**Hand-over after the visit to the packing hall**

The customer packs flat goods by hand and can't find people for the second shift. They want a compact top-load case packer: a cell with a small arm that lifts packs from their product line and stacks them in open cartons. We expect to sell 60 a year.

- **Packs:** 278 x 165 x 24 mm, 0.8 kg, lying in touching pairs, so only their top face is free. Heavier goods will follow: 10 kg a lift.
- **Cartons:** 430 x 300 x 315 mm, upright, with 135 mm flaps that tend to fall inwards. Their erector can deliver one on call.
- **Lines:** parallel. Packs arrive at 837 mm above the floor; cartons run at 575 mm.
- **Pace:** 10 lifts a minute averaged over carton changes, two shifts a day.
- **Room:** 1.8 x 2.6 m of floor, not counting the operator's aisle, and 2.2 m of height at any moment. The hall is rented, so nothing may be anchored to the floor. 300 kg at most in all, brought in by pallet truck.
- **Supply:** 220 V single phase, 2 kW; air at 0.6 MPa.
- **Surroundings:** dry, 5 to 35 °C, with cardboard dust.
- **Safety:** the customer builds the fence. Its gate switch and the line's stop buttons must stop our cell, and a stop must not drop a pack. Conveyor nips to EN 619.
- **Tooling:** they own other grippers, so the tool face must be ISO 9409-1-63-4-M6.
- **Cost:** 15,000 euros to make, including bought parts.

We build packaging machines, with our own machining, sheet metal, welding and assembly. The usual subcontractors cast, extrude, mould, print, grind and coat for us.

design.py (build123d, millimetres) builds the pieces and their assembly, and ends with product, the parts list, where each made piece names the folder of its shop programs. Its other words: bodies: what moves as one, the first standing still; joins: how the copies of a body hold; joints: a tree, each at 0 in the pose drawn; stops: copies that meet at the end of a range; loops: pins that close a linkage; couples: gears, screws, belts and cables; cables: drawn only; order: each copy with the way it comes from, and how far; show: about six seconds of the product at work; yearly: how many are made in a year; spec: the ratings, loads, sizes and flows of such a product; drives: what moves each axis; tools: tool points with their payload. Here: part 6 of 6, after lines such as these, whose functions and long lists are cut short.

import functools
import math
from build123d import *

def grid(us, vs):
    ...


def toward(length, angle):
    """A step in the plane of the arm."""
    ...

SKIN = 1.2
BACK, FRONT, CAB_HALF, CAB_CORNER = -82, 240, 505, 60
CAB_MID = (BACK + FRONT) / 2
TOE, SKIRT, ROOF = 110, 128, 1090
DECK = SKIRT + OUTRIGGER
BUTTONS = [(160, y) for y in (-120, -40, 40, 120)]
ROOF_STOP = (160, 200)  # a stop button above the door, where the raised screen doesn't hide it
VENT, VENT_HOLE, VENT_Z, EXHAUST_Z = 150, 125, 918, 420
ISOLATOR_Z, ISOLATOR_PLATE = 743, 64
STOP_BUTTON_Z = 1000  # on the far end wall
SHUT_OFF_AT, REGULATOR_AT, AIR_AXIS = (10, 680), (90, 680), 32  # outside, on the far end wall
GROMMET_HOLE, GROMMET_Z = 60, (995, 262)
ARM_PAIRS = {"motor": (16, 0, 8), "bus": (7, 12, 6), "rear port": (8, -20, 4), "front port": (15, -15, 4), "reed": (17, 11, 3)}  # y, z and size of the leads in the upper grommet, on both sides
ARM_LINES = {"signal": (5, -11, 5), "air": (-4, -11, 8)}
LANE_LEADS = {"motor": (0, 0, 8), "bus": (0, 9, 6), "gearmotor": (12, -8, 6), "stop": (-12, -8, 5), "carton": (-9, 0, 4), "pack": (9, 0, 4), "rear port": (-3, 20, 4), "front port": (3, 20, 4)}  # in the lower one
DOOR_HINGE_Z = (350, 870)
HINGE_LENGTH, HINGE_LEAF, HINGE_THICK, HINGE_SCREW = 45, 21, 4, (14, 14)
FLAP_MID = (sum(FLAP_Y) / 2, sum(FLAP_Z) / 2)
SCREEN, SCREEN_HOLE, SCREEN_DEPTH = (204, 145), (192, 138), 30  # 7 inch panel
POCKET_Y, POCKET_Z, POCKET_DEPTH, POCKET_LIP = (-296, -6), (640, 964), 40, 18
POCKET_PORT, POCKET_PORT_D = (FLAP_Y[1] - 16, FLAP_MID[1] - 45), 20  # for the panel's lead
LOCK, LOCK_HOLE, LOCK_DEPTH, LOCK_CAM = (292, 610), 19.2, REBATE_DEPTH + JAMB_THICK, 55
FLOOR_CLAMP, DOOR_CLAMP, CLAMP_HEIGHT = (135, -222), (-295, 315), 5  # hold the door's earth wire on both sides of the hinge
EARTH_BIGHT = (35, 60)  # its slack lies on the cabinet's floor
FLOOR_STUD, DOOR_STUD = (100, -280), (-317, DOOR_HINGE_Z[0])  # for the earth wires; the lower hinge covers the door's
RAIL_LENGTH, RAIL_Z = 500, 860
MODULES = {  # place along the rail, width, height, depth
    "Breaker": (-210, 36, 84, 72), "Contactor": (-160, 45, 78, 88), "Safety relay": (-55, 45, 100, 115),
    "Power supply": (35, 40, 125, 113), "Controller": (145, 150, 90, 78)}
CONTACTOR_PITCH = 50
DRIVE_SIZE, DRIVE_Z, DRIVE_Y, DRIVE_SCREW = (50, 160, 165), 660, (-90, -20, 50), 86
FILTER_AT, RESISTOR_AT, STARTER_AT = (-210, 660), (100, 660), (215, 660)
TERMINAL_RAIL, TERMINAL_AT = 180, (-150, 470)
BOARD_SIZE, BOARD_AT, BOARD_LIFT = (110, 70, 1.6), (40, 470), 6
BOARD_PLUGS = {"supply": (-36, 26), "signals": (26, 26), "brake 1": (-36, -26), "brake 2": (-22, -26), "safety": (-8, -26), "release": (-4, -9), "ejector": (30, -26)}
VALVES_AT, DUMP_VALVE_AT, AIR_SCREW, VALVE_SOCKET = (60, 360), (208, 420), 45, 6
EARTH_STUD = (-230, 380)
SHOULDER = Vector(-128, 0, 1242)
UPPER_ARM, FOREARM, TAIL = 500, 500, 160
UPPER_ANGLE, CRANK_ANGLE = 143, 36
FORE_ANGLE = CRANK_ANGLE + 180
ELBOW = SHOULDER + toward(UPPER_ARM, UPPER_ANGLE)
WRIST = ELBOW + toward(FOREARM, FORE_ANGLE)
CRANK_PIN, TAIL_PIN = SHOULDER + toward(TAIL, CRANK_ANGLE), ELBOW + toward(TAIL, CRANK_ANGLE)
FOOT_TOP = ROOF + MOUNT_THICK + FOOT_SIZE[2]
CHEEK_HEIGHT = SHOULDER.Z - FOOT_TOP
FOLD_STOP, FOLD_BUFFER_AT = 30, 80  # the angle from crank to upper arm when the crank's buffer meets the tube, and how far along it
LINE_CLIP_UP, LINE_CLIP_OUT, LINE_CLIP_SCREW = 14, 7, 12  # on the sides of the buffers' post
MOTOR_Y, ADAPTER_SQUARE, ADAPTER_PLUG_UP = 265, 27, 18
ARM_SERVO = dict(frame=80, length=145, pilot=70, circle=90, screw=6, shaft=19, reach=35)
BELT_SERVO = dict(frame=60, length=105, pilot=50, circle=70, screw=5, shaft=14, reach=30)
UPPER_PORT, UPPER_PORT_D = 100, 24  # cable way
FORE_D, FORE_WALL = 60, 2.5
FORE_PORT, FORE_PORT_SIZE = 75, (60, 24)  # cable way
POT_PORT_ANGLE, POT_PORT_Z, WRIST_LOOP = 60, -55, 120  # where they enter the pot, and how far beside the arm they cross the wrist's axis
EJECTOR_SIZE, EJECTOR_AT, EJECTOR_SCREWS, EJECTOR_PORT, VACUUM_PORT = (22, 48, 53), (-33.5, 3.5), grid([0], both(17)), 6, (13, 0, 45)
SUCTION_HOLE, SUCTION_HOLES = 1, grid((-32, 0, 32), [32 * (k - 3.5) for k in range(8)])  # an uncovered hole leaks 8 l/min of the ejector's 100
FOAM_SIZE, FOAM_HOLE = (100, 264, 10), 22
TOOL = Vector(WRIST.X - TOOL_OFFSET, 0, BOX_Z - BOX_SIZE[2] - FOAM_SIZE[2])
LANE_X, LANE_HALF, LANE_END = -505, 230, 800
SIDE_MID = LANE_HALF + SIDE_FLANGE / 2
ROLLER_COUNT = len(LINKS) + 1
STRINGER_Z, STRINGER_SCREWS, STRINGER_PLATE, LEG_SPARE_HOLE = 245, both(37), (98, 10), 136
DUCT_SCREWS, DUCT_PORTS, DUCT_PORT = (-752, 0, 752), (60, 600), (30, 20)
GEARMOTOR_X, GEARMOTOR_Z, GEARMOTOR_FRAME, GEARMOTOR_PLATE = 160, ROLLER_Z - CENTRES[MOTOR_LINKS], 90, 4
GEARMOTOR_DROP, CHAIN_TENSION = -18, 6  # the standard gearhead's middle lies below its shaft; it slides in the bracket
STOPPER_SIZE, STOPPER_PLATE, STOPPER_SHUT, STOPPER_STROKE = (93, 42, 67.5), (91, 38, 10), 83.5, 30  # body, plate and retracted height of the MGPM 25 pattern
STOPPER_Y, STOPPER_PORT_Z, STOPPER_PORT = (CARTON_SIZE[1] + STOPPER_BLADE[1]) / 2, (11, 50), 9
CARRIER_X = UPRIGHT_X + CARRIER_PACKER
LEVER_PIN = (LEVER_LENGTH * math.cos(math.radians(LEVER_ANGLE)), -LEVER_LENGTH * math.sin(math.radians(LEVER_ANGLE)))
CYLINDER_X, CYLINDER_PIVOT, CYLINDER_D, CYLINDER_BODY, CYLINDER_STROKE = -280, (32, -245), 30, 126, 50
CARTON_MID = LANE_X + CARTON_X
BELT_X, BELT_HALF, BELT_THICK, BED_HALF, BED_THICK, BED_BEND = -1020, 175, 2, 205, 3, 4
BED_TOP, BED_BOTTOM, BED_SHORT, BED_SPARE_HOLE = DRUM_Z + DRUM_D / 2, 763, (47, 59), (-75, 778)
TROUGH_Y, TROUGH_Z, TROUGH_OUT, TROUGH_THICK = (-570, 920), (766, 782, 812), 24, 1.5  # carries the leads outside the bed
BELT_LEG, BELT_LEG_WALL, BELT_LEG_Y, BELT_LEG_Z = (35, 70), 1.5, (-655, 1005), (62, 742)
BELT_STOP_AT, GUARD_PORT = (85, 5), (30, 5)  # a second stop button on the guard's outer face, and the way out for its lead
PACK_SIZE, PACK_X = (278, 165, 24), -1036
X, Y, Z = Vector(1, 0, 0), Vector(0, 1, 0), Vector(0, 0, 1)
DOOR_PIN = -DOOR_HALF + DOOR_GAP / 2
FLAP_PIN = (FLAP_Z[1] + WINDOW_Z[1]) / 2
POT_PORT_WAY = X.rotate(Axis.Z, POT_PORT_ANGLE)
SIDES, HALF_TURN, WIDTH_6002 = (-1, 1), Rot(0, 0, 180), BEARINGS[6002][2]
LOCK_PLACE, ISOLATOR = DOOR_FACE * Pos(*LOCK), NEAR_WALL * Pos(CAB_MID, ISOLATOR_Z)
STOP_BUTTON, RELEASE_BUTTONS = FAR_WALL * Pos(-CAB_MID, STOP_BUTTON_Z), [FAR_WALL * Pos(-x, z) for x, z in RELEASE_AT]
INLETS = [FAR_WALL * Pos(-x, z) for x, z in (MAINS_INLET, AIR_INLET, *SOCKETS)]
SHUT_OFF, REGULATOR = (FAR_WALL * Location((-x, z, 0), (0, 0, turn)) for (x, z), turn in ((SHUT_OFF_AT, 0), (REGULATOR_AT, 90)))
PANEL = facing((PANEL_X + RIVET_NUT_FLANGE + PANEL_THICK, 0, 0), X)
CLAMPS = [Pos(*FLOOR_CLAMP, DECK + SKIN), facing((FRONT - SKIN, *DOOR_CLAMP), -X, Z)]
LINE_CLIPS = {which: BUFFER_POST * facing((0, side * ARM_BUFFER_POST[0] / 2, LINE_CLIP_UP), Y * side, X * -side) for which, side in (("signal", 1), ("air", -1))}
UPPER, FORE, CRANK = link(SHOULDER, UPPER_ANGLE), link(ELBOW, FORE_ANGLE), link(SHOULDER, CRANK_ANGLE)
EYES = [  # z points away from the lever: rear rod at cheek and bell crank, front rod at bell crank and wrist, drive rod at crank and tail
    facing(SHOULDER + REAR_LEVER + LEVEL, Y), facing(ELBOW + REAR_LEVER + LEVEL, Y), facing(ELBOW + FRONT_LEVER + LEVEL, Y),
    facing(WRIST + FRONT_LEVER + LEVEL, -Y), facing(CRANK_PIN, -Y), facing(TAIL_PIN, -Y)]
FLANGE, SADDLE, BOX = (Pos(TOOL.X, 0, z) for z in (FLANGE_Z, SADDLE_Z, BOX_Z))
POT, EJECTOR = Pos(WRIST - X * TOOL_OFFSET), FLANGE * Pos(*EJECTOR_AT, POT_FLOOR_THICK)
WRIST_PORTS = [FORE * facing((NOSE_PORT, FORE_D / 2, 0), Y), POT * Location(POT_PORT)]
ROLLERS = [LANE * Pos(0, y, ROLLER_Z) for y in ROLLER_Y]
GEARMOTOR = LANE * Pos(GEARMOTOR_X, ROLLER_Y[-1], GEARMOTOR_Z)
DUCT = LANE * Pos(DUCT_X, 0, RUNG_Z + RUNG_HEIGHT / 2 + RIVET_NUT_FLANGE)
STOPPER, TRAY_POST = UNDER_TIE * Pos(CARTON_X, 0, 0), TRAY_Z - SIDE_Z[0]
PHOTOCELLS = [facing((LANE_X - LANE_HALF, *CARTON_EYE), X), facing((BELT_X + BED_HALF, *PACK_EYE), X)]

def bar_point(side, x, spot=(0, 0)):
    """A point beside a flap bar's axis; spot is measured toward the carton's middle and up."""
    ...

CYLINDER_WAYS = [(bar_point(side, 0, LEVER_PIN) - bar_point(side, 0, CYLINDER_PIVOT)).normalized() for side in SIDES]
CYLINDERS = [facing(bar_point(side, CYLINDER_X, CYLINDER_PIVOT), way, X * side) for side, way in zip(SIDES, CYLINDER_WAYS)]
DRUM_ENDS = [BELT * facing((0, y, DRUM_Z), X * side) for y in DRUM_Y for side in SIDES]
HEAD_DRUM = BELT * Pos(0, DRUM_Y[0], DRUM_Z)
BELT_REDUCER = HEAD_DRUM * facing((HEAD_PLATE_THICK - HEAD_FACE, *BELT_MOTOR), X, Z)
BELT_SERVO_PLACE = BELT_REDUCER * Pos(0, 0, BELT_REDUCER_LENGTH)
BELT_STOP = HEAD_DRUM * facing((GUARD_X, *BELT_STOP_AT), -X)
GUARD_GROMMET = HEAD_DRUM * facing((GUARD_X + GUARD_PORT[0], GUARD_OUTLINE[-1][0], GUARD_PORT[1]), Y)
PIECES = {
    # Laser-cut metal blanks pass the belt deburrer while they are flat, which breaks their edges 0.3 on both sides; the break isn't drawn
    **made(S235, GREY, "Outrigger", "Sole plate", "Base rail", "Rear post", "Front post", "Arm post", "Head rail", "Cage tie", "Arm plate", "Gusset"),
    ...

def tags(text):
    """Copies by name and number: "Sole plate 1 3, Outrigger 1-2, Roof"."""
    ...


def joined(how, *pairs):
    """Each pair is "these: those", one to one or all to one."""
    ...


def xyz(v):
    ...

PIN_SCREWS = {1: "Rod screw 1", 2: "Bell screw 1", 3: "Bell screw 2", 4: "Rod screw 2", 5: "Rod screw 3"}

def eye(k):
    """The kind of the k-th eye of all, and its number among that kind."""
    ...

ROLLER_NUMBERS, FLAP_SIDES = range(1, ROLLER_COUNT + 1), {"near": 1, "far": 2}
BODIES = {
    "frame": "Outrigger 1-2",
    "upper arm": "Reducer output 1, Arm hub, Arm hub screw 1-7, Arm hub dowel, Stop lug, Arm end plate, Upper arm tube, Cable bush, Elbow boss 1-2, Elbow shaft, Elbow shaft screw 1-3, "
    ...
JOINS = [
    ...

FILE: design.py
    *joined("press", "Tube plug 1-2: Outrigger 1-2", "Pocket stud 1-4, Hinge nut 5-12, Earth stud 3: Door", "Hinge nut 1-4: Jamb 1", "Hinge nut 13-16: Screen flap", "Earth stud 2: Cabinet floor",
            "Board standoff 1-4, Gear nut 1-21, Earth stud 1: Backplate", "Air unit nut 1-4: Far wrap", "Comb nut 1-5: Chain tray",
            "Hanger nut 1-8, Bracket nut 3-4, Trough nut 1-4: Slider bed", "Leg cap nut 1-4, Stopper tie nut 1-2, Bracket nut 1-2: Idle rail",
            "Leg cap nut 5-8, Stopper tie nut 3-4, Cover nut 1-5: Chain rail", "Lid nut 1-3: Cable duct", "Foot dowel 1-2: Arm plate",
            "Cheek dowel 1 3 2 4: Near cheek, Far cheek", "Arm hub dowel: Arm hub", "Crank dowel: Crank", "Elbow outer ring 1-2: Forearm hub", "Wrist outer ring 1-2: Nose hub",
            "Bell outer ring 1-2, Bell cap: Bell hub", "Rod outer ring 1-8: Rod eye 1-4", "Drive outer ring 1-4: Drive eye 1-2", "Flap outer ring 1-4: Flap housing 1-2",
            "Tool dowel 1-2: Tool flange, Saddle", "Stem dowel: Stem", "Drum outer ring: Drive plate", "Drum inner ring: Drive stub"),
    *joined("crimp", "Rivet nut 1-6: Arm post 1-2", "Rivet nut 7-8: Lane rung 1-2", "Rivet nut 9-12: Outrigger 1-2", "Rivet nut 13-16: Stringer"),
    *joined("snap", "Touch panel: Screen flap"),
    *joined("snap", "Door pull: Door", "Filter fan: Near wrap", "Exhaust filter: Far wrap", "Arm grommet, Lane grommet: Back panel", "Pocket grommet: Screen pocket", "Guard grommet: Belt guard",
            "Cable bush: Upper arm tube", "Port grommet, Nose grommet: Forearm tube", "Pot grommet: Wrist pot", "Duct bush 1-4: Cable duct",
            "Breaker, Contactor 1-2, Safety relay, Power supply, Controller: Device rail", "Terminal strip: Terminal rail"),
    *joined("glue", "Suction foam: Suction box", "Touch glass: Touch panel", "Screen bumper: Screen pocket", "Cable clamp 1: Cabinet floor", "Cable clamp 2: Door", "Header, Sill, Jamb 1-2: Door seal")]


def hinge(name, on, at, axis, moves=None, **more):
    return {"name": name, "type": "hinge", "on": on, "moves": moves or name, "at": xyz(at), "axis": xyz(axis), **more}


def loop(a, b, at, axis=Y):
    return {"between": [a, b], "at": xyz(at), "axis": xyz(axis)}


def follows(follower, driver, between, **how):
    return {"follows": follower, "drive": driver, "between": tags(between), **how}


def drive(joint, by, rated, peak, speed, brake=False):
    return {"joint": joint, "by": tags(by), "rated": rated, "peak": peak, "speed": speed, "brake": brake}


ARM_RATIO, BELT_RATIO, DOOR_SWING = 100, 10, 180
JOINTS = [
    # Upper arm 17 degrees back to 75 forward of the vertical; forearm 10 above level to 110 below.
    # The controller keeps the crank 33 to 143 degrees behind the upper arm, and the head clear of belt, carton and flap bars.
    # It ramps every move and stop at 12 m/s2 at most: in the worst pose, over the carton, 25 kg at a height of 1.34 m then tip with 400 N m, against the 580 that the cabinet's weight and the conveyor tied to it hold.
    # It keeps the head to 1.5 m/s, so that a stop on the brakes alone can't tip the cabinet over either.
    hinge("shoulder", "frame", SHOULDER, -Y, "upper arm", range=[-70, 22]), hinge("crank", "frame", SHOULDER, -Y, range=[-46, 74], after={"shoulder": -6}),
    hinge("elbow", "upper arm", ELBOW, -Y, "forearm"), hinge("wrist", "forearm", WRIST, -Y), hinge("bell crank", "upper arm", ELBOW, -Y),
    hinge("drive rod", "crank", CRANK_PIN, -Y), hinge("rear rod", "frame", EYES[0].position, -Y), hinge("front rod", "bell crank", EYES[2].position, -Y),
    hinge("shoulder rotor", "frame", SHOULDER, -Y), hinge("crank rotor", "frame", SHOULDER, -Y),
    hinge("belt", "frame", HEAD_DRUM.position, X, "head drum"), hinge("tail drum", "frame", DRUM_ENDS[2].position, X),
    hinge("belt pulley", "frame", BELT_REDUCER.position, X), hinge("belt rotor", "frame", BELT_REDUCER.position, X),
    hinge("lane", "frame", GEARMOTOR.position, -X, "lane sprocket"), *[hinge(f"roller {k}", "frame", place.position, -X) for k, place in zip(ROLLER_NUMBERS, ROLLERS)],
    {"name": "stopper", "type": "slide", "on": "frame", "moves": "stopper", "at": xyz(STOPPER.position), "axis": xyz(Z), "range": [-STOPPER_STROKE, 0]},
    *[joint for side, sign, place, way in zip(FLAP_SIDES, SIDES, CYLINDERS, CYLINDER_WAYS) for joint in (
        hinge(f"{side} bar", "frame", bar_point(sign, CARRIER_X), X * -sign), hinge(f"{side} cylinder", "frame", place.position, X),
        {"name": f"{side} piston", "type": "slide", "on": f"{side} cylinder", "moves": f"{side} piston", "at": xyz(place.position), "axis": xyz(way), "range": [0, CYLINDER_STROKE]})],
    hinge("door", "frame", (FRONT + HINGE_THICK, DOOR_PIN, DOOR_HINGE_Z[0]), -Z, range=[0, DOOR_SWING], after={"lock": 90}),
    hinge("lock", "door", LOCK_PLACE.position, X, range=[0, 90], holds_by=tags("Lock plug, Lock body")),
    hinge("screen", "door", (FRONT + HINGE_THICK, FLAP_MID[0], FLAP_PIN), -Y, range=[0, 180], holds_by=tags("Screen catch, Screen flap"))]
LOOPS = [loop("drive rod", "forearm", TAIL_PIN), loop("rear rod", "bell crank", EYES[1].position), loop("front rod", "wrist", EYES[3].position),
         *[loop(f"{side} piston", f"{side} bar", bar_point(sign, CYLINDER_X, LEVER_PIN), X) for side, sign in zip(FLAP_SIDES, SIDES)]]
CHAIN_COPIES = tags("Roller chain 1-9, Short chain, Long chain, Roller chain 10-14")
COUPLES = [
    follows("shoulder rotor", "shoulder", "Reducer input 1, Reducer output 1", ratio=ARM_RATIO, unit=True),
    follows("crank rotor", "crank", "Reducer input 2, Reducer output 2", ratio=ARM_RATIO, unit=True),
    follows("tail drum", "belt", "Drum tube 2 1", belt="Conveyor belt-1"), follows("belt pulley", "belt", "Motor pulley, Drum pulley", belt="Toothed belt-1"),
    follows("belt rotor", "belt pulley", "Belt reducer input, Belt reducer shaft", ratio=BELT_RATIO, unit=True),
    follows(f"roller {ROLLER_COUNT}", "lane", f"Roller {ROLLER_COUNT}, Motor sprocket", belt="Motor chain-1"),
    *[follows(f"roller {k}", f"roller {k + 1}", f"Roller {k}-{k + 1}", belt=CHAIN_COPIES[k - 1]) for k in ROLLER_NUMBERS[-2::-1]]]
DRIVES = [  # 2.4 N m x 100 x 0.9 at the arm, its peak held to what the reducer bears; 1.27 N m x 15 x 0.9 at the drum; 5 and 6 bar on a 25 mm piston
    drive("shoulder", "Arm servo 1, Arm servo rotor 1", 215, 430, 180, brake=True), drive("crank", "Arm servo 2, Arm servo rotor 2", 215, 430, 180, brake=True),
    drive("belt", "Belt servo, Belt servo rotor", 17, 50, 1200), drive("lane", "Gearmotor, Gearmotor shaft", 8, 10, 450),
    drive("stopper", "Stopper cylinder, Stopper piston", 245, 290, 300), *[drive(f"{side} piston", f"Flap cylinder {k}, Flap piston {k}", 245, 290, 300) for side, k in FLAP_SIDES.items()]]


# ---------------------------------------------------------------- order of assembly
def put(text, way=Z, travel=60):
    return {"put": [text] if text[0] == "@" else tags(text), "from": xyz(way), "travel": travel}


def steer(text, *moves):
    return {"put": [text] if text[0] == "@" else tags(text), "path": [xyz(move) for move in moves]}


def wind(text):
    return {"put": tags(text), "in_place": "wound"}


def group(name, first, *steps):
    return {"group": name, "steps": [{"put": [first] if first[0] == "@" else tags(first)}, *steps]}


def bearings(name, k, sleeve, way):
    """Two bearings pressed in from both ends, with the sleeve between their inner rings."""
    return [put(f"{name} outer ring {k}, {name} inner ring {k}", -way), put(sleeve, way, 80), put(f"{name} outer ring {k + 1}, {name} inner ring {k + 1}", way)]


def free_side(k):
    return Plane(EYES[k - 1]).z_dir


def rod_group(name, tube, k, angle):
    ends = [step for n, end in ((k, -1), (k + 1, 1)) for kind, m in [eye(n)] for step in (
        put(f"{kind} eye {m}", toward(end, angle)), *bearings(kind, 2 * m - 1, f"{kind} sleeve {m}", free_side(n)))]
    return group(name, tube, *ends, *[put(f"Rod spacer {n}", -free_side(n)) for n in (k, k + 1) if n in PIN_SCREWS])


def pinned(k):
    return [put(f"Rod pin {k}", free_side(k)), put(PIN_SCREWS[k], free_side(k))]


def reducer(k, way):
    return [put(f"Reducer housing {k}, Reducer output {k}, Reducer input {k}, Motor adapter {k}", way, 200), put(f"Reducer screw {8 * k - 7}-{8 * k}", way)]


def leg_frame(name, kind, k, *more):
    pair = f"{2 * k - 1}-{2 * k}"
    feet = " ".join(str(2 * k - n + 4 * (kind == "Belt")) for n in (1, 0))
    return group(name, f"{kind} rung {k}", put(f"{kind} leg {2 * k - 1}", -X), put(f"{kind} leg {2 * k}", X), put(f"{kind} leg plug {pair}", -Z), *more,
                 put(f"Small foot nut {feet}", -Z), put(f"Small foot {feet}", -Z, 80))


def flap_head(side, k, out):
    a, b = 2 * k - 1, 2 * k
    return [
        group(f"{side} fingers", f"Finger {a}-{b}", put(f"Spreader {a}-{b}", -out)),
        group(f"{side} flap head", f"Flap housing {k}", *bearings("Flap", a, f"Flap sleeve {k}", X), put(f"Flap carrier {k}", X), put(f"Housing screw {4 * k - 3}-{4 * k}", X),
              put(f"Flap shaft {k}", -X, 120), put(f"Flap spacer {k}", X), put(f"Flap lever {k}", X), put(f"End washer {k + 1}", X), put(f"End screw {k + 1}", X),
              put(f"Lever bush {k}, Pivot bush {k}", X), put(f"Flap cylinder {k}, Flap piston {k}", X), put(f"Bush washer {k}, Pivot washer {k}", X), put(f"Lever screw {k}, Pivot screw {k}", X),
              put(f"Flap bar {k}", -X), put(f"Bar screw {a}-{b}", out), put(f"Finger clamp {a}-{b}", out), put(f"@{side} fingers", -out), put(f"Finger screw {8 * k - 7}-{8 * k}", -out),
              put(f"Clamp lever {a}-{b}"))]


CABINET_STEPS = [
    {"put": tags("Outrigger 1-2")}, put("Sole plate 1-4", -Z), put("Base rail 1-2"), group("floor", "Cabinet floor", put("Earth stud 2", -Z), put("Earth nut 2")), put("@floor"),
    put("Rear post 1-2, Front post 1-2, Arm post 1-2"), put("Head rail 1-2"), put("Cage tie 1-4"), put("Arm plate"), put("Gusset 1-2", -X, 120),
    group("hinge jamb", "Jamb 1", put("Hinge nut 1-4", -X)), put("@hinge jamb", X), put("Jamb 2", X),
    group("far wrap", "Far wrap", put("Air unit nut 1-4", -Y)), put("Near wrap", Z, 1000), put("@far wrap", Z, 1000),
    put("Back panel", -X, 160), put("Header, Sill", X), put("Roof"), put("Rivet nut 1-6", X, 320), put("Rivet nut 9-12"), steer("Cable clamp 1", Z * 60, X * 140), put("Tube plug 1-2", -X), put("Large foot nut 1-4", -Z), put("Large foot 1-4", -Z, 80),
    put("Caster fork 1-4, Caster wheel 1-4", -Z), put("Caster screw 1-16", -Z, 120), put("Arm grommet, Lane grommet", -X),
    put("Filter fan", -Y, 80), put("Isolator plate, Isolator knob", -Y), steer("Isolator block", Y * 250, X * 220), put("Push button 1-4, Stop button 3"), put("Stop button 1, Brake release button 1-2", Y),
    steer("Contact block 1-4 9", -Z * 130, X * 120), steer("Contact block 5", -Y * 240, -Z * 60, X * 200), steer("Contact block 7-8", -Y * 240, X * 240), put("Mains gland, Air inlet, Line socket 1-3", Y),
    steer("Inlet nut 1-5", -Y * 220, X * 240), put("Shut off valve, Filter regulator", Y), put("Air unit screw 1-4", Y, 90),
    group("switchgear", "Backplate", put("Board standoff 1-4, Gear nut 1-21, Earth stud", -X), put("Earth nut, Brake board, Device rail, Terminal rail", X), put("Board screw 1-4, Rail screw 1-5", X),
          put("Breaker, Contactor 1-2, Safety relay, Power supply, Controller, Terminal strip", X),
          put("Arm drive 1-2, Belt drive, Mains filter, Braking resistor, Speed controller, Valve island, Dump valve", X), put("Gear screw 1-16", X, 200)),
    put("@switchgear", X, 320), put("Backplate screw 1-6", X, 320),
    group("screen", "Screen flap", put("Hinge nut 13-16", -X), put("Handle", -Z), put("Touch panel, Touch glass", X)),
    group("pocket", "Screen pocket", put("Screen bumper, Screen catch", X), put("Pocket grommet, Catch screw", -X)),
    group("door", "Door", put("Pocket stud 1-4, Earth stud 3", X), put("Hinge nut 5-12, Earth nut 3, Cable clamp 2", -X), put("Door pull", X), put("Lock body, Lock plug", X), put("Lock nut", -X), put("@screen", X),
          put("Fixed leaf 3-4, Swinging leaf 3-4", X), put("Hinge screw 5-12", X), put("@pocket", -X), put("Pocket nut 1-4", -X), put("Fixed leaf 1-2, Swinging leaf 1-2", X),
          put("Hinge screw 1-4", X))]
LANE_STEPS = [
    group("idle rail", "Idle rail", put("Rail end 1", -Y), put("Rail end 2", Y), steer("Leg cap nut 1-4, Stopper tie nut 1-2", Z * 5, -X * 40), put("Bracket nut 1-2", -X)),
    group("chain rail", "Chain rail", put("Rail end 3", -Y), put("Rail end 4", Y), steer("Leg cap nut 5-8, Stopper tie nut 3-4", Z * 5, X * 40), steer("Cover nut 1-5", -Z * 5, X * 40)),
    leg_frame("near lane legs", "Lane", 1, put("Leg cap 1-2"), put("Rivet nut 7"), put("Leg sleeve 1-2", Y)),
    leg_frame("far lane legs", "Lane", 2, put("Leg cap 3-4"), put("Gearmotor bracket", Y), put("Rivet nut 8"), put("Leg sleeve 3-4", -Y)),
    group("duct", "Cable duct", steer("Lid nut 1-3", -X * 10, Z * 30), put("Duct bush 1-2", -X), put("Duct bush 3-4", X)),
    group("tray", "Chain tray", put("Comb nut 1-5", X)),
    group("stringer", "Stringer", put("Stringer plate 1", -Y), put("Stringer plate 2", Y), put("Rivet nut 13-16", X)),
    group("left guide", "Carton guide 1", put("Guide rod 1-2", -X)), group("right guide", "Carton guide 2", put("Guide rod 3-4", X)),
    group("stopper", "Stopper tie", put("Stopper cylinder, Stopper piston"), put("Stopper screw 1-4", -Z), put("Stopper blade"), put("Blade screw 1-4"), put("Tray post")),
    group("lane", "@near lane legs", put("@stringer", Y), put("Stringer screw 1-2", -Y), put("@far lane legs", Y), put("Stringer screw 3-4", Y),
          put("@duct"), put("Duct screw 1-2", Z, 80), put("Duct lid", Z, 80), put("Lid screw 1-3", X),
          put("Gearmotor, Gearmotor shaft", -X), put("Gearmotor screw 1-4", X), put("Motor sprocket", X), put("Sprocket screw", Y),
          put("@idle rail"), put("@chain rail"), put("Leg cap screw 1-8", -Z, 150), put("Post block 1-2", -X), put("Post block 3-4", X), put("Block screw 1-4", X), put("Block screw 5-8", -X),
          put("Lane tie 1-2", Z, 120), put("Tie screw 1-4", -X), put("Tie screw 5-8", X), steer("@stopper", -Z * 145, -X * 560), put("Stopper tie screw 1-4", -Z),
          put("@tray", Z, 120), put("Tray screw 1-3", Z, 120),
          put("Photocell bracket 1", X), put("Photocell screw 1-2", X), put("Photocell 1", -X), put("Photocell nut 1", X),
          put("Roller 1-17, Roller axle 1-17", Z, 100), put("Roller screw 1-17", -X), put("Roller screw 18-34", X),
          wind("Roller chain 1-14, Short chain, Long chain"), wind("Motor chain"), put("Chain comb"), put("Comb screw 1-5", -X), put("Chain guard", Y, 120), put("Chain guard screw 1-2", Y, 130),
          put("Chain cover", X, 170), put("Cover screw 1-5"), put("Guide post 1-4", Z, 100),
          steer("@left guide", X * 170, Z * 80), steer("@right guide", -X * 120, Z * 80), put("Post screw 1-4"), put("Post screw 5-6", -X), put("Post screw 7-8", X)),
    put("@lane", Z, 1100), put("Ballast angle 1-2", X), put("Ballast screw 1-4"), put("Ballast screw 5-8", X)]
FLAP_STEPS = [
    *flap_head("near", 1, -Y), *flap_head("far", 2, Y),
    group("flap rail", "Profile", put("Slot nut 1-2", -Y, 170), put("Slot nut 3-4", Y, 170), put("Slot nut 5-6", -Y), put("Slot nut 7-8", Y), put("Packer 1-2", X)),
    group("flap unit", "Top rail", put("Near upright, Far upright", -X), put("@flap rail", -X, 120), put("Profile screw 1-4", X)),
    put("Rail stay 1-2", -X, 120), put("Stay screw 1-2", -Z), steer("@flap unit", -X * 19, Z * 520), put("Upright bolt 1-4, Top rail screw 1-2", -X),
    *[steer(f"{name} {pair}", X * 180, Y * inward, X * 150) for name in ("Post sleeve", "Upright nut") for pair, inward in (("1-2", 150), ("3-4", -150))],
    put("Carton", Z, 550), put("@near flap head", Z, 300), put("@far flap head", Z, 300),
    *[steer(f"Carrier {name} 1-4", X * 110, Z * 260) for name in ("washer", "screw")]]
BELT_STEPS = [
    leg_frame("near belt legs", "Belt", 1, put("Hanger 1", -X), put("Hanger 2", X)), leg_frame("far belt legs", "Belt", 2, put("Hanger 3", -X), put("Hanger 4", X)),
    group("drive plate", "Drive plate", put("Drum outer ring, Drum inner ring", X), put("Bearing cover", X), put("Bearing cover screw 1-3", X)),
    group("jack", "Jack block", put("Jack nut"), put("Jack screw")),
    group("head drum", "Drum tube 1", put("Drive stub", -X), put("Drum stub 1", X), put("@drive plate", -X, 80), put("Drum spacer", -X), put("Drum key", Y)),
    group("guard", "Belt guard", put("Stop button 2", -X), put("Contact block 6", X), put("Guard grommet", Y)), group("tail drum", "Drum tube 2", put("Drum stub 2", -X), put("Drum stub 3", X)),
    group("belt", "Slider bed", put("Take up block 1", -X), put("Take up block 2", X), steer("Hanger nut 1-4, Trough nut 1-4", X * 10, -Z * 40), steer("Hanger nut 5-8, Bracket nut 3-4", -X * 10, -Z * 60),
          put("Drum plate 1", -Y, 150), put("Drum plate 2-3", Y, 150), put("@head drum", -Z, 200), put("Drum plate screw 1-8", -X), put("Drum plate screw 9-16", X),
          put("@tail drum", -Z, 80), put("Unit housing 2, Unit ring 2", -X, 80), put("Unit housing 1 3, Unit ring 1 3", X, 80), put("Unit screw 3-4", -X), put("Unit screw 1-2 5-6", X),
          put("Unit set screw 2", -Z), put("Unit set screw 1 3", Z), steer("Nip guard 1", Y * 15, -Z * 80), steer("Nip guard 2", -Y * 15, -Z * 80),
          put("Nip guard screw 1-2 7-8", X), put("Nip guard screw 3-6", -X), wind("Conveyor belt"), put("Take up nut 1-2", -Y), put("Take up screw 1-2", -Y, 85), put("Lead trough", -X), put("Trough screw 1-4", -X),
          # The reducer hangs loose on one screw until the jack screw has tensioned the toothed belt; all four are tightened then.
          put("@jack", X), put("Jack block screw 1-2", X), put("Belt reducer, Belt reducer shaft, Belt reducer input", X, 80), put("Belt reducer screw 1", -X),
          put("Drum pulley, Motor pulley", -X), put("Pulley washer", -X), put("Stub screw", -X), put("Pulley screw 1", Y), put("Pulley screw 2", Z), wind("Toothed belt"), put("Belt reducer screw 2-4", -X),
          put("Belt servo, Belt servo rotor", X), put("Belt servo screw 1-4", X, 130), put("Guard post 1-2", -X), put("@guard", -X, 80),
          put("Guard screw 1-2", -X), put("Photocell bracket 2", X), put("Photocell screw 3-4", X), put("Photocell 2", X), put("Photocell nut 2", X),
          put("@near belt legs", -Z), put("@far belt legs", -Z), put("Hanger screw 1-4", -X), put("Hanger screw 5-8", X)),
    put("@belt", -X, 400), put("Pack 1"), put("Pack 2")]
ARM_STEPS = [
    rod_group("rear rod", "Levelling rod 1", 1, UPPER_ANGLE), rod_group("front rod", "Levelling rod 2", 3, FORE_ANGLE),
    rod_group("drive rod", "Drive rod", 5, UPPER_ANGLE),
    group("upper arm", "Arm end plate", put("Arm hub", toward(-1, UPPER_ANGLE)), put("Upper arm tube", toward(1, UPPER_ANGLE)), put("Elbow boss 1", -Y), put("Elbow boss 2", Y),
          put("Stop lug", toward(-1, UPPER_ANGLE)), put("Arm hub dowel", -Y), put("Cable bush", toward(1, UPPER_ANGLE + 90)), put("Elbow shim", -Y)),
    group("forearm", "Forearm tube", put("Forearm hub, Nose hub", Y, 80), put("Tail collar", -Y), put("Tail boss", Y), *bearings("Elbow", 1, "Elbow sleeve", Y),
          *bearings("Wrist", 1, "Wrist sleeve", Y), put("Port grommet", toward(1, FORE_ANGLE + 90)), put("Nose grommet", Y), put("Tail bush", -Y)),
    group("bell crank", "Bell crank", put("Bell hub", Y), *bearings("Bell", 1, "Bell sleeve", -Y), put("@rear rod", Y), *pinned(2)),
    group("saddle", "Saddle", put("Tool dowel 2")),
    group("head", "Stem", put("Stem foot", -Z), put("Stem dowel"), put("Tool flange"), put("Stem top screw 1-6"), put("Tool dowel 1"), put("@saddle", -Z), put("Stem screw 1-4", -Z)),
    group("suction box", "Suction box", put("Saddle nut 1 3", -Y, 130), put("Saddle nut 2 4", Y, 130), put("Box gasket 1", -Y), put("Box gasket 2", Y), put("Box cover 1", -Y),
          put("Box cover 2", Y), put("Box screw 1-4", -Y), put("Box screw 5-8", Y), put("Hose fitting"), put("Suction foam", -Z)),
    group("wrist", "Wrist floor", put("Wrist pot"), put("Ear plate, Lug plate", Z, 100), put("Pot grommet", POT_PORT_WAY), steer("Ejector", Vector(10, 3.5, 20), Z * 180), put("Ejector screw 1-2", Z, 140),
          put("@head", -Z), put("Flange screw 1-4", -Z), put("@suction box", -Z), put("Saddle screw 1-4")),
    group("foot", "Bracket foot", put("Buffer post"), put("Brace 1-4"), put("Brace screw 5-8"), put("Buffer 1-2"), put("Buffer 3", X), put("Lead clip", Y), put("Hose clip", -Y),
          put("Clip screw 1", Y), put("Clip screw 2", -Y)),
    group("crank", "Crank", put("Crank dowel", Y), put("Buffer 4", toward(1, CRANK_ANGLE + FOLD_STOP + 90))),
    group("crank side", "Far cheek", put("Cheek dowel 2 4", -Z), *reducer(2, -Y), put("Crank spacer", -Y), put("@crank", -Y), put("Crank screw 1-7", -Y),
          put("@drive rod", -Y), *pinned(5)),
    group("shoulder", "Near cheek", put("Cheek dowel 1 3", -Z), *reducer(1, Y), put("@upper arm", Y), put("Arm hub screw 1-7", Y, 80),
          put("@bell crank", toward(1, UPPER_ANGLE - 90), 150), *pinned(1), steer("@forearm", Y, toward(50, FORE_ANGLE), toward(120, UPPER_ANGLE)), put("Elbow shaft", Y, 150),
          put("Elbow shaft screw 1-3", Y), put("End washer 1", -Y), put("End screw 1", -Y), put("Bell cap", -Y), steer("@crank side", Y * 1.5, toward(60, CRANK_ANGLE), Y * 120),
          put("Tail pin", Y, 90), put("Tail pin screw 1-2", Y), put("Tail bush screw", -Y), put("@foot", -Z, 100), put("Cheek screw 1-6", -Z), put("Brace screw 1-2", -Y), put("Brace screw 3-4", Y)),
    put("Foot dowel 1-2"), put("Mounting plate"), put("@shoulder", Z, 100), put("Foot bolt 1-4", Z, 300), steer("Foot bolt 5-6", Z * 50, -X * 80), steer("Foot bolt 7-8", Z * 50, X * 80),
    put("Arm servo 1, Arm servo rotor 1", -Y), put("Arm servo 2, Arm servo rotor 2", Y), put("Arm servo screw 1-4", -Y, 160), put("Arm servo screw 5-8", Y, 160),
    put("@wrist", -X, 80), put("Wrist pin", Y, 90), put("Wrist pin screw 1-2", Y), put("Wrist shim", -Y), put("Wrist shim screw", -Y),
    put("@front rod", toward(1, FORE_ANGLE - 90)), *pinned(3), *pinned(4)]
THROUGH_EXHAUST = (X * (CAB_MID - FRONT + LOCK_DEPTH), Z * (EXHAUST_Z - LOCK[1]), Y * 280)
DOOR_STEPS = [put("Door seal", X), put("@door", X), put("Jamb screw 1-4", X), steer("Lock cam", *THROUGH_EXHAUST), steer("Cam screw", *THROUGH_EXHAUST), put("Exhaust filter", Y)]


# ---------------------------------------------------------------- a packing cycle
def head_at(x, z):
    span = Vector(x, 0, z) + WRIST - TOOL - SHOULDER
    middle, fold = math.degrees(math.atan2(span.Z, span.X)) % 360, math.degrees(math.acos(span.length / (UPPER_ARM + FOREARM)))
    return {"shoulder": round(middle - fold - UPPER_ANGLE, 2), "crank": round(middle + fold - FORE_ANGLE, 2)}


def cycle(seconds, **move):
    return {"move": {name.replace("_", " "): value for name, value in move.items()}, "seconds": seconds}


PACK_TOP, OVER = BED_TOP + BELT_THICK + PACK_SIZE[2] + 0.2, 1070
SHOW = [
    cycle(0.5, belt=180, **head_at(TOOL.X, PACK_TOP)), cycle(0.6, **head_at(TOOL.X, OVER)), cycle(0.8, **head_at(CARTON_MID, OVER)),
    cycle(0.4, **head_at(CARTON_MID, 880)), cycle(0.5, **head_at(CARTON_MID, 680)), cycle(0.4, **head_at(CARTON_MID, 880)), cycle(0.4, **head_at(CARTON_MID, OVER)),
    cycle(0.8, belt=540, **head_at(TOOL.X, OVER)), cycle(0.6, near_piston=CYLINDER_STROKE, far_piston=CYLINDER_STROKE, stopper=-STOPPER_STROKE, shoulder=0, crank=0),
    cycle(0.8, lane=720, belt=900), cycle(0.5, near_piston=0, far_piston=0, stopper=0)]


# ---------------------------------------------------------------- cables and air lines
def cable(d, finish, *corners):
    """Straight runs joined by bends of 3.3 diameters; a corner is a point on the frame, or a body and a point."""
    bodies, points = zip(*[(c[0], Vector(c[1])) if isinstance(c, list) else ("frame", Vector(c)) for c in corners])
    ways = [(b - a).normalized() for a, b in zip(points, points[1:])]
    through = [[bodies[0], xyz(points[0]), xyz(ways[0])]]
    for body, point, into, out in zip(bodies[1:], points[1:], ways, ways[1:]):
        reach = max(3.3 * d * math.tan(math.radians(into.get_angle(out) / 2)), 2)
        through += [[body, xyz(point - into * reach), xyz(into)], [body, xyz(point + out * reach), xyz(out)]]
    return {"d": d, "finish": finish, "through": through + [[bodies[-1], xyz(points[-1]), xyz(ways[-1])]]}


def gear(y, z, depth):
    return (PANEL * Pos(y, z, depth)).position


def terminal(name, side, step=0):
    y, _, height, depth = MODULES[name]
    return gear(y + step, RAIL_Z + side * (height / 2 - 5), depth - 20)


def strip(way):
    return gear(TERMINAL_AT[0] + 12 * (way - 6), TERMINAL_AT[1] + 23, 28)


def plug(k, which, step=0):
    return gear(DRIVE_Y[k] - 7, DRIVE_Z + {"supply": 45, "bus": 0, "motor": -45}[which] + step, DRIVE_SIZE[2] + 10)


def board_plug(name):
    u, v = BOARD_PLUGS[name]
    return gear(BOARD_AT[0] + u, BOARD_AT[1] + v, BOARD_LIFT + BOARD_SIZE[2] + 12)


def ahead(point, depth):
    """Straight out from a terminal to that depth before the backplate."""
    return Vector(PANEL.position.X + depth, point.Y, point.Z)


def jumper(d, finish, a, b, depth=205):
    return cable(d, finish, a, ahead(a, depth), ahead(b, depth), b)


def outgoing(start, grommet, y, z, depth=205):
    """From a terminal through the back panel, at y and z from a grommet's middle."""
    wall = Vector(BACK, y, GROMMET_Z[grommet] + z)
    return [start, ahead(start, depth), ahead(wall, min(depth, 180)), wall]


def up_the_foot(start, x, y, z):
    *inside, wall = outgoing(start, 0, y, z)
    return [*inside, Vector(SHOULDER.X + x, y, wall.Z), Vector(SHOULDER.X + x, y, FOOT_TOP + LINE_CLIP_UP)]


def to_arm_servo(k, which, x, along, low):
    """Out of the foot, round the cheek, and close along the back of reducer and motor."""
    (y, z, d), side, plug_y, plug_z = ARM_PAIRS[which], SIDES[k], MOTOR_Y + along, ARM_SERVO["frame"] / 2 + 7
    run = [(-45, 40 + y / 2, LINE_CLIP_UP - CHEEK_HEIGHT), (-105, 50, 30 - CHEEK_HEIGHT), (-100, 130, low), (-50, 215, low), (-50, plug_y, low), (-50, plug_y, plug_z), (-11, plug_y, plug_z)]
    return cable(d, MAINS, *up_the_foot(plug(k, which, -8), x, side * y, z), *[SHOULDER + Vector(u, side * v, w) for u, v, w in run])


def along_the_arm(which, start):
    """From the clip on the post a free loop of 330 reaches the upper arm's grommet, which is 230 away at most; a wave in the tube keeps 70 in hand for the elbow.
    Beside the wrist a free bow of 270 crosses the pin's axis, between two grommets that grip it and stay 135 to 175 apart."""
    y, z, d = ARM_LINES[which]
    upper, fore = (lambda u, w, place=place, body=body: [body, (place * Pos(u, y, w)).position] for place, body in ((UPPER, "upper arm"), (FORE, "forearm")))
    nose, pot = (lambda out, place=place: (place * Pos(0, y, out)).position for place in WRIST_PORTS)
    clip, top = (LINE_CLIPS[which] * Pos(0, 0, LINE_CLIP_OUT)).position, EJECTOR.position + Vector(0, y, EJECTOR_SIZE[2] + EJECTOR_PORT)
    service_loop = [clip + X * 30, clip - X * 145, clip + Vector(-145, 0, 72), upper(UPPER_PORT, 125)]
    wave = [upper(165, 0), upper(205, 46), upper(265, -46), upper(330, 46), upper(UPPER_ARM - 110, 0)]
    line = cable(d, MAINS, *up_the_foot(start, 12, y, z), *service_loop, upper(UPPER_PORT, 0), *wave, fore(FORE_PORT - 22, 52), fore(FORE_PORT + 22, 0),
                 ["forearm", nose(y - FORE_D / 2)], ["forearm", nose(8)])
    bow = ["forearm", xyz(WRIST + Y * WRIST_LOOP + toward(y, FORE_ANGLE - 90)), xyz(toward(1, FORE_ANGLE))]
    knee, arch = pot(-30), top + Z * 30
    in_the_pot = cable(d, MAINS, *[["wrist", point] for point in (pot(8), knee, (knee.X, knee.Y, arch.Z), arch, top)])
    return {**line, "through": [*line["through"], bow, *in_the_pot["through"]]}


def into_duct(start, y, z, lane):
    """Over the stringer and into the duct's first port."""
    *inside, wall = outgoing(start, 1, y, z)
    level = DUCT.position.Z + DUCT_PORT[1] + z
    return [*inside, wall - X * 30, (LANE_X + SIDE_MID + 40, y, STRINGER_Z + 45 + z), (LANE_X + SIDE_MID - 40, y, STRINGER_Z + 45 + z),
            (DUCT.position.X + 90, DUCT_PORTS[0] + lane, level)], level


def along_the_belt(which, start, lane, beside):
    """Through the duct, up the far leg and into the trough outside the bed; beside: how far from the bed it lies there."""
    y, z, d = LANE_LEADS[which]
    run, level = into_duct(start, y, z, lane)
    x, out, climb, floor = DUCT.position.X + lane, BELT_X - BED_HALF - beside, BELT_LEG_Y[1] - BELT_LEG[1] / 2 - beside, TROUGH_Z[1] + TROUGH_THICK + d / 2 + 0.5
    return [*run, (x, DUCT_PORTS[0] + lane, level), (x, DUCT_PORTS[1] + lane, level), (x - 90, DUCT_PORTS[1] + lane, level), (out, climb, level), (out, climb, floor), Vector(out, TROUGH_Y[0] - 35, floor)]


def to_belt_servo(which, along, beside):
    """It crosses 40 below the belt's return strand."""
    *run, last = along_the_belt(which, plug(2, which, -8), 0, beside)
    end, under, turn = (BELT_SERVO_PLACE * Pos(11, BELT_SERVO["frame"] / 2 + 7, along)).position, BED_BOTTOM - 42, BELT_LEG_Y[0] - 48 - beside
    return cable(LANE_LEADS[which][2], MAINS, *run, last, (last.X - 8, last.Y, under), (last.X - 8, turn, under), (end.X, turn, under), (end.X, end.Y, under), end)


def to_belt_stop():
    *run, last = along_the_belt("stop", terminal("Safety relay", -1, -15), -7, 21)
    port, block = GUARD_GROMMET.position, BELT_STOP * Pos(0, 0, -GUARD_PORT[0])
    return cable(LANE_LEADS["stop"][2], SIGNAL, *run, last + Y * 25, port + Y * 60, block.position + Y * 15)

def to_gearmotor():
    y, z, d = LANE_LEADS["gearmotor"]
    run, level = into_duct(gear(STARTER_AT[0], STARTER_AT[1] - 30, 95), y, z, 0)
    box, x = GEARMOTOR.position + Vector(-140, -GEARMOTOR_FRAME / 2 - 36, GEARMOTOR_DROP), DUCT.position.X
    return cable(d, MAINS, *run, (x, DUCT_PORTS[0], level), (x, DUCT_PORTS[1], level), (box.X, DUCT_PORTS[1], level), (box.X, DUCT_PORTS[1], box.Z), box)


def to_photocell(k, which):
    (y, z, d), way = LANE_LEADS[which], SIDES[k]
    run, level = into_duct(terminal("Controller", -1, 30 + 12 * k), y, z, y)
    end = PHOTOCELLS[k].position + X * 22 * way
    return cable(d, SIGNAL, *run, (end.X + 16 * way, DUCT_PORTS[0] + y, level), end + X * 16 * way, end)


def valve(k, port):
    return gear(VALVES_AT[0] + 24 * (k - 1), VALVES_AT[1] - 10 + 16 * port, 55)


def to_flap_cylinder(k, which, finish, start, spot):
    (y, z, d), end = ARM_PAIRS[which], (CYLINDERS[k] * Pos(SIDES[k] * spot[0], *spot[1:])).position
    *inside, wall = outgoing(start, 0, SIDES[k] * y, z, 195)
    return cable(d, finish, *inside, wall - X * 20, end + X * 90, [f"{list(FLAP_SIDES)[k]} cylinder", end])


def to_stopper(port):
    (y, z, d), end = LANE_LEADS[PORTS[port]], STOPPER.position + Vector(0, STOPPER_SIZE[1] / 2 + STOPPER_PORT, STOPPER_PORT_Z[port])
    *inside, wall = outgoing(valve(1, port), 1, y, z, 100)
    knee = end + Y * (18 + 8 * port)
    return cable(d, AIR, *inside, wall - X * 250, (knee.X, knee.Y, wall.Z), knee, end)


def to_roof_button(k, start):
    end = Vector(*[*BUTTONS, ROOF_STOP][k], ROOF - SKIN - 45)
    return cable(4, SIGNAL, start, ahead(start, 150), end - Z * 50, end)


def to_release_button(k):
    start, end = board_plug("release") + Y * (8 * k - 4), (RELEASE_BUTTONS[k] * Pos(0, 0, -SKIN - 45)).position
    return cable(4, SIGNAL, start, ahead(start, 225 + 8 * k), ahead(end, 225 + 8 * k) - Y * 160, end - Y * 90, end)


def to_socket(k, start):
    end = INLETS[2 + k].position - Y * 12
    return cable(5, SIGNAL, start, ahead(start, 170 + 8 * k), end - Y * 150, end)


def to_door_stud():
    """With its bight it is 320 long between the two clamps, where the door, wide open, needs 250."""
    out, rise = FLOOR_EYE + X * 30, DOOR_EYE - Z * 35
    back = out + Vector(EARTH_BIGHT)
    bight = [out, (out.X, back.Y, out.Z), back, (back.X, out.Y, out.Z), (back.X, rise.Y, rise.Z)]
    return cable(4, EARTH, strip(0), ahead(strip(0), 130), FLOOR_EYE - X * 40, *bight, ["door", rise], ["door", DOOR_EYE + Z * 25], ["door", (FRONT - 12, *DOOR_STUD)])


def to_touch_panel():
    """Behind the flap it rises beside the panel and runs along the hinge: 310 long, where the raised flap needs 250."""
    start, top = terminal("Controller", -1, 15), Vector(POCKET_HOLE.X + 19, FLAP_MID[0] - 45, FLAP_MID[1] + SCREEN_HOLE[1] / 2)
    return cable(5, SIGNAL, start, ahead(start, 150), (165, 100, 560), (165, -200, 400), (205, -310, 400), ["door", (205, -300, 600)], ["door", POCKET_HOLE + Vector(-28, 0, -170)],
                 ["door", POCKET_HOLE - X * 28], ["door", POCKET_HOLE + X * 19], ["door", (top.X, POCKET_HOLE.Y, top.Z + 20)], ["screen", top + Z * 20], ["screen", top])


PORTS = ("rear port", "front port")
MAINS, SIGNAL, AIR, EARTH = "black rubber", "grey rubber", "#3a6fb5 plastic", "#8aa81e plastic"
SWITCH, FAN = Vector(CAB_MID, SKIN + 60 - CAB_HALF, ISOLATOR_Z), Vector(CAB_MID, 60 - CAB_HALF, VENT_Z)
STOP_BLOCK, DUMP = Vector(CAB_MID, CAB_HALF - SKIN - 45, STOP_BUTTON_Z), gear(*DUMP_VALVE_AT, AIR_AXIS)
MAINS_IN, AIR_IN = (place.position for place in INLETS[:2])
AIR_ON, AIR_SET = (place.position + Y * AIR_AXIS for place in (SHUT_OFF, REGULATOR))
POCKET_HOLE, VACUUM = Vector(FRONT - SKIN - POCKET_DEPTH, *POCKET_PORT), EJECTOR.position + Vector(VACUUM_PORT)
FLOOR_EYE, DOOR_EYE = ((clamp * Pos(0, 0, CLAMP_HEIGHT)).position for clamp in CLAMPS)
FILTER_IN, FILTER_OUT = (gear(FILTER_AT[0], FILTER_AT[1] + z, 45) for z in (32, -32))

# 220 V, 2 kW (9 A), 3 x 1.5 mm2: gland, isolator, C16 breaker, filter, terminal strip. From there to the 24 V supply, and through two contactors in series
#   to the three servo drives (17, 17 and 10 A peak at their motors; one DC link and one braking resistor) and the gear motor's speed controller.
# Earth goes to the backplate's stud and by the rail to the strip's earth terminals; cabinet, door and each motor have their own wire from there.
# 24 V, 5 A: controller 0.4 A, touch panel 0.35 A, fan 0.2 A, safety relay and contactor coils 0.5 A, valves and dump valve 0.5 A, brake board 1.4 A.
# The safety relay's two channels run in series through all three stop buttons and the sockets for the fence's gate switch and the line's further stop buttons.
#   Its instant contacts vent the dump valve and tell the controller, which ramps the servos to rest. After 0.3 s its delayed contacts take the torque off at the drives,
#   drop both contactors and break the brakes' 24 V, whatever the board's transistors do. The fourth roof button resets it, through both contactors' mirror contacts.
# With the drives off, each of two shrouded buttons on the far end wall opens one brake for as long as it is held: its two contacts put that coil (0.5 A) across the uncut 24 V
#   at the brake board, past the safety relay and the transistor. The arm is held up by hand meanwhile, to free a person or to bring it to the mastering pins.
# Each servo has a power lead (4 x 0.75 mm2; at the arm with two brake cores from the brake board) and an encoder lead to its drive; the drives share the controller's bus.
#   Every lead that leaves the cabinet unplugs at its far end. The arm's encoders count turns on their batteries, and are zeroed with the pins through the cheeks.
# Three roof buttons, reed switches and the pressure and vacuum switches go to the controller's inputs; by the third socket it calls one carton at a time from the erector.
# Air, 6 bar: shut-off valve, filter regulator, inlet, dump valve, valve island (flap cylinders, stopper). The ejector branches off ahead of the dump valve, and the brake board
#   switches its two valves on the uncut 24 V, so that a stop drops no pack.
CABLES = [
    cable(9, MAINS, MAINS_IN + Y * 60, MAINS_IN - Y * 150, (150, 250, MAINS_IN.Z), (150, -340, MAINS_IN.Z), SWITCH + Vector(0, 90, -14), SWITCH - Z * 14),
    cable(8, MAINS, SWITCH + Z * 14, SWITCH + Vector(0, 120, 14), ahead(terminal("Breaker", 1), 118), terminal("Breaker", 1)),
    jumper(8, MAINS, terminal("Breaker", -1), FILTER_IN, 100), jumper(8, MAINS, FILTER_OUT, strip(1), 80), jumper(6, MAINS, strip(3), terminal("Power supply", 1)),
    jumper(8, MAINS, strip(5), terminal("Contactor", -1, -12), 120), jumper(6, MAINS, terminal("Contactor", 1), terminal("Contactor", 1, CONTACTOR_PITCH), 115),
    jumper(6, MAINS, terminal("Contactor", -1, CONTACTOR_PITCH), plug(0, "supply", 10)), *[jumper(6, MAINS, plug(k, "supply", -10), plug(k + 1, "supply", 10)) for k in (0, 1)],
    jumper(6, MAINS, plug(2, "supply", -10), gear(STARTER_AT[0], STARTER_AT[1] + 30, 95)), jumper(5, MAINS, plug(0, "supply"), gear(*RESISTOR_AT, 22), 215),
    cable(4, EARTH, MAINS_IN - Y * 9, MAINS_IN + Vector(0, -60, -25), (60, EARTH_STUD[0], MAINS_IN.Z - 25), ahead(gear(*EARTH_STUD, 0), 98), gear(*EARTH_STUD, 14)),
    cable(4, EARTH, strip(2), ahead(strip(2), 110), Vector(*FLOOR_STUD, DECK + 90), Vector(*FLOOR_STUD, DECK + 14)),
    to_door_stud(),
    jumper(4, SIGNAL, terminal("Power supply", -1, 12), terminal("Controller", -1, -60), 130), jumper(4, SIGNAL, terminal("Power supply", -1, -12), terminal("Safety relay", -1), 135),
    jumper(5, SIGNAL, terminal("Power supply", -1), board_plug("supply")),
    cable(4, SIGNAL, terminal("Power supply", 1, -12), ahead(terminal("Power supply", 1, -12), 140), FAN + Y * 80, FAN),
    *[jumper(3, SIGNAL, terminal("Safety relay", 1, -5), terminal("Contactor", 1, 14 + k * CONTACTOR_PITCH), 130 + 8 * k) for k in (0, 1)],
    cable(5, SIGNAL, terminal("Safety relay", 1, 5), ahead(terminal("Safety relay", 1), 150) + Y * 5, STOP_BLOCK - Y * 120, STOP_BLOCK), to_belt_stop(), to_roof_button(4, terminal("Safety relay", -1, -8)),
    to_socket(0, terminal("Safety relay", 1, 12)), to_socket(1, terminal("Safety relay", 1, 18)), to_socket(2, terminal("Controller", 1, 60)),
    *[to_roof_button(k, terminal("Controller", 1, 12 * k - 60)) for k in range(3)], to_roof_button(3, terminal("Contactor", 1, CONTACTOR_PITCH - 14)),
    jumper(3, SIGNAL, terminal("Safety relay", 1, -18), terminal("Contactor", 1, -14), 146), jumper(3, SIGNAL, terminal("Contactor", -1, 14), terminal("Contactor", -1, CONTACTOR_PITCH - 14), 110),
    to_roof_button(3, terminal("Safety relay", 1, -12)), jumper(4, SIGNAL, terminal("Safety relay", -1, 18), board_plug("safety"), 215),
    jumper(4, SIGNAL, terminal("Safety relay", -1, 12), DUMP + Vector(16, -7, 45), 225),
    *[jumper(3, SIGNAL, terminal("Safety relay", -1, 6), plug(k, "bus", 13)) for k in range(3)], jumper(3, SIGNAL, terminal("Safety relay", 1), terminal("Controller", 1, -70), 160),
    jumper(4, SIGNAL, terminal("Controller", -1, 70), DUMP + Vector(16, 7, 45), 140),
    *[jumper(3, SIGNAL, plug(k, "bus", -13), board_plug("signals"), 195) for k in (0, 1)],
    jumper(5, SIGNAL, terminal("Controller", -1, -45), plug(2, "bus", 8)), *[jumper(5, SIGNAL, plug(k + 1, "bus"), plug(k, "bus", 8)) for k in (0, 1)],
    jumper(4, SIGNAL, terminal("Controller", -1, 60), gear(*STARTER_AT, 95), 130), jumper(5, SIGNAL, terminal("Controller", -1, -20), board_plug("signals")),
    jumper(5, SIGNAL, terminal("Controller", -1), gear(VALVES_AT[0], VALVES_AT[1] + 30, 55 + VALVE_SOCKET), 120),
    *[jumper(4, SIGNAL, board_plug(f"brake {k + 1}"), plug(k, "motor", 10), 200) for k in (0, 1)], to_release_button(0), to_release_button(1), to_touch_panel(),
    *[to_arm_servo(k, "motor", -6, 0.55 * ARM_SERVO["length"], -26) for k in (0, 1)], *[to_arm_servo(k, "bus", -18, ARM_SERVO["length"] - 16, -35) for k in (0, 1)],
    along_the_arm("signal", board_plug("ejector")), along_the_arm("air", DUMP + Vector(55 - AIR_AXIS, 15, 0)),
    cable(8, AIR, ["wrist", VACUUM], ["wrist", VACUUM + Vector(26.5, -1, -2)], ["wrist", FLANGE.position + Vector(4, 1, -30)], ["wrist", BOX.position + Z * 19]),
    to_belt_servo("motor", 0.55 * BELT_SERVO["length"], 6), to_belt_servo("bus", BELT_SERVO["length"] - 16, 14), to_gearmotor(), to_photocell(0, "carton"), to_photocell(1, "pack"),
    cable(8, AIR, AIR_ON + X * 20, AIR_SET - X * 25), cable(8, AIR, AIR_SET + X * 25, (AIR_IN.X, AIR_SET.Y, AIR_SET.Z), AIR_IN + Y * 55, AIR_IN + Y * 14),
    cable(8, AIR, AIR_IN - Y * 16, AIR_IN - Y * 160, DUMP + Y * 90, DUMP + Y * 25),
    cable(8, AIR, DUMP - Y * 25, DUMP - Y * 60, gear(VALVES_AT[0] + 70, VALVES_AT[1] + 14, 16), gear(VALVES_AT[0] + AIR_SCREW - 8, VALVES_AT[1] + 14, 16)),
    *[to_flap_cylinder(k, PORTS[port], AIR, valve(2 * k, port), (5.5, CYLINDER_D / 2 + 4, (24, CYLINDER_BODY - 11)[port])) for k, port in grid((0, 1), (0, 1))],
    *[to_flap_cylinder(k, "reed", SIGNAL, terminal("Controller", 1, 12 * k), (CYLINDER_D / 2 - 1.5, 0, CYLINDER_BODY / 2)) for k in (0, 1)], to_stopper(0), to_stopper(1)]

product = {
    "name": "Case packer", "yearly": 60, "pieces": PIECES, "bodies": {name: tags(text) for name, text in BODIES.items()}, "joins": JOINS,
    "joints": JOINTS, "loops": LOOPS, "couples": COUPLES, "drives": DRIVES,
    "stops": [{"joint": "door", "at": 0, "between": tags("Door, Door seal")}, {"joint": "door", "at": DOOR_SWING, "between": tags("Swinging leaf 1, Fixed leaf 1")},
              {"joint": "screen", "at": 0, "between": tags("Touch panel, Screen bumper")}, {"joint": "screen", "at": 180, "between": tags("Swinging leaf 3, Fixed leaf 3")}],
    "tools": [{"on": "Suction foam-1", "at": xyz(TOOL), "payload_kg": 10}], "cables": CABLES,
    "order": CABINET_STEPS + LANE_STEPS + FLAP_STEPS + BELT_STEPS + ARM_STEPS + DOOR_STEPS, "show": SHOW,
    "spec": {"grams": 273000, "volts": 220, "watts": 2000,
             "flows": [{"of": "air", "bar": 0.6, "in": xyz(TOOL + Vector(*SUCTION_HOLES[11], FOAM_SIZE[2] + 1)), "out": xyz(BOX.position + Z * 2), "bore": SUCTION_HOLE}]}}
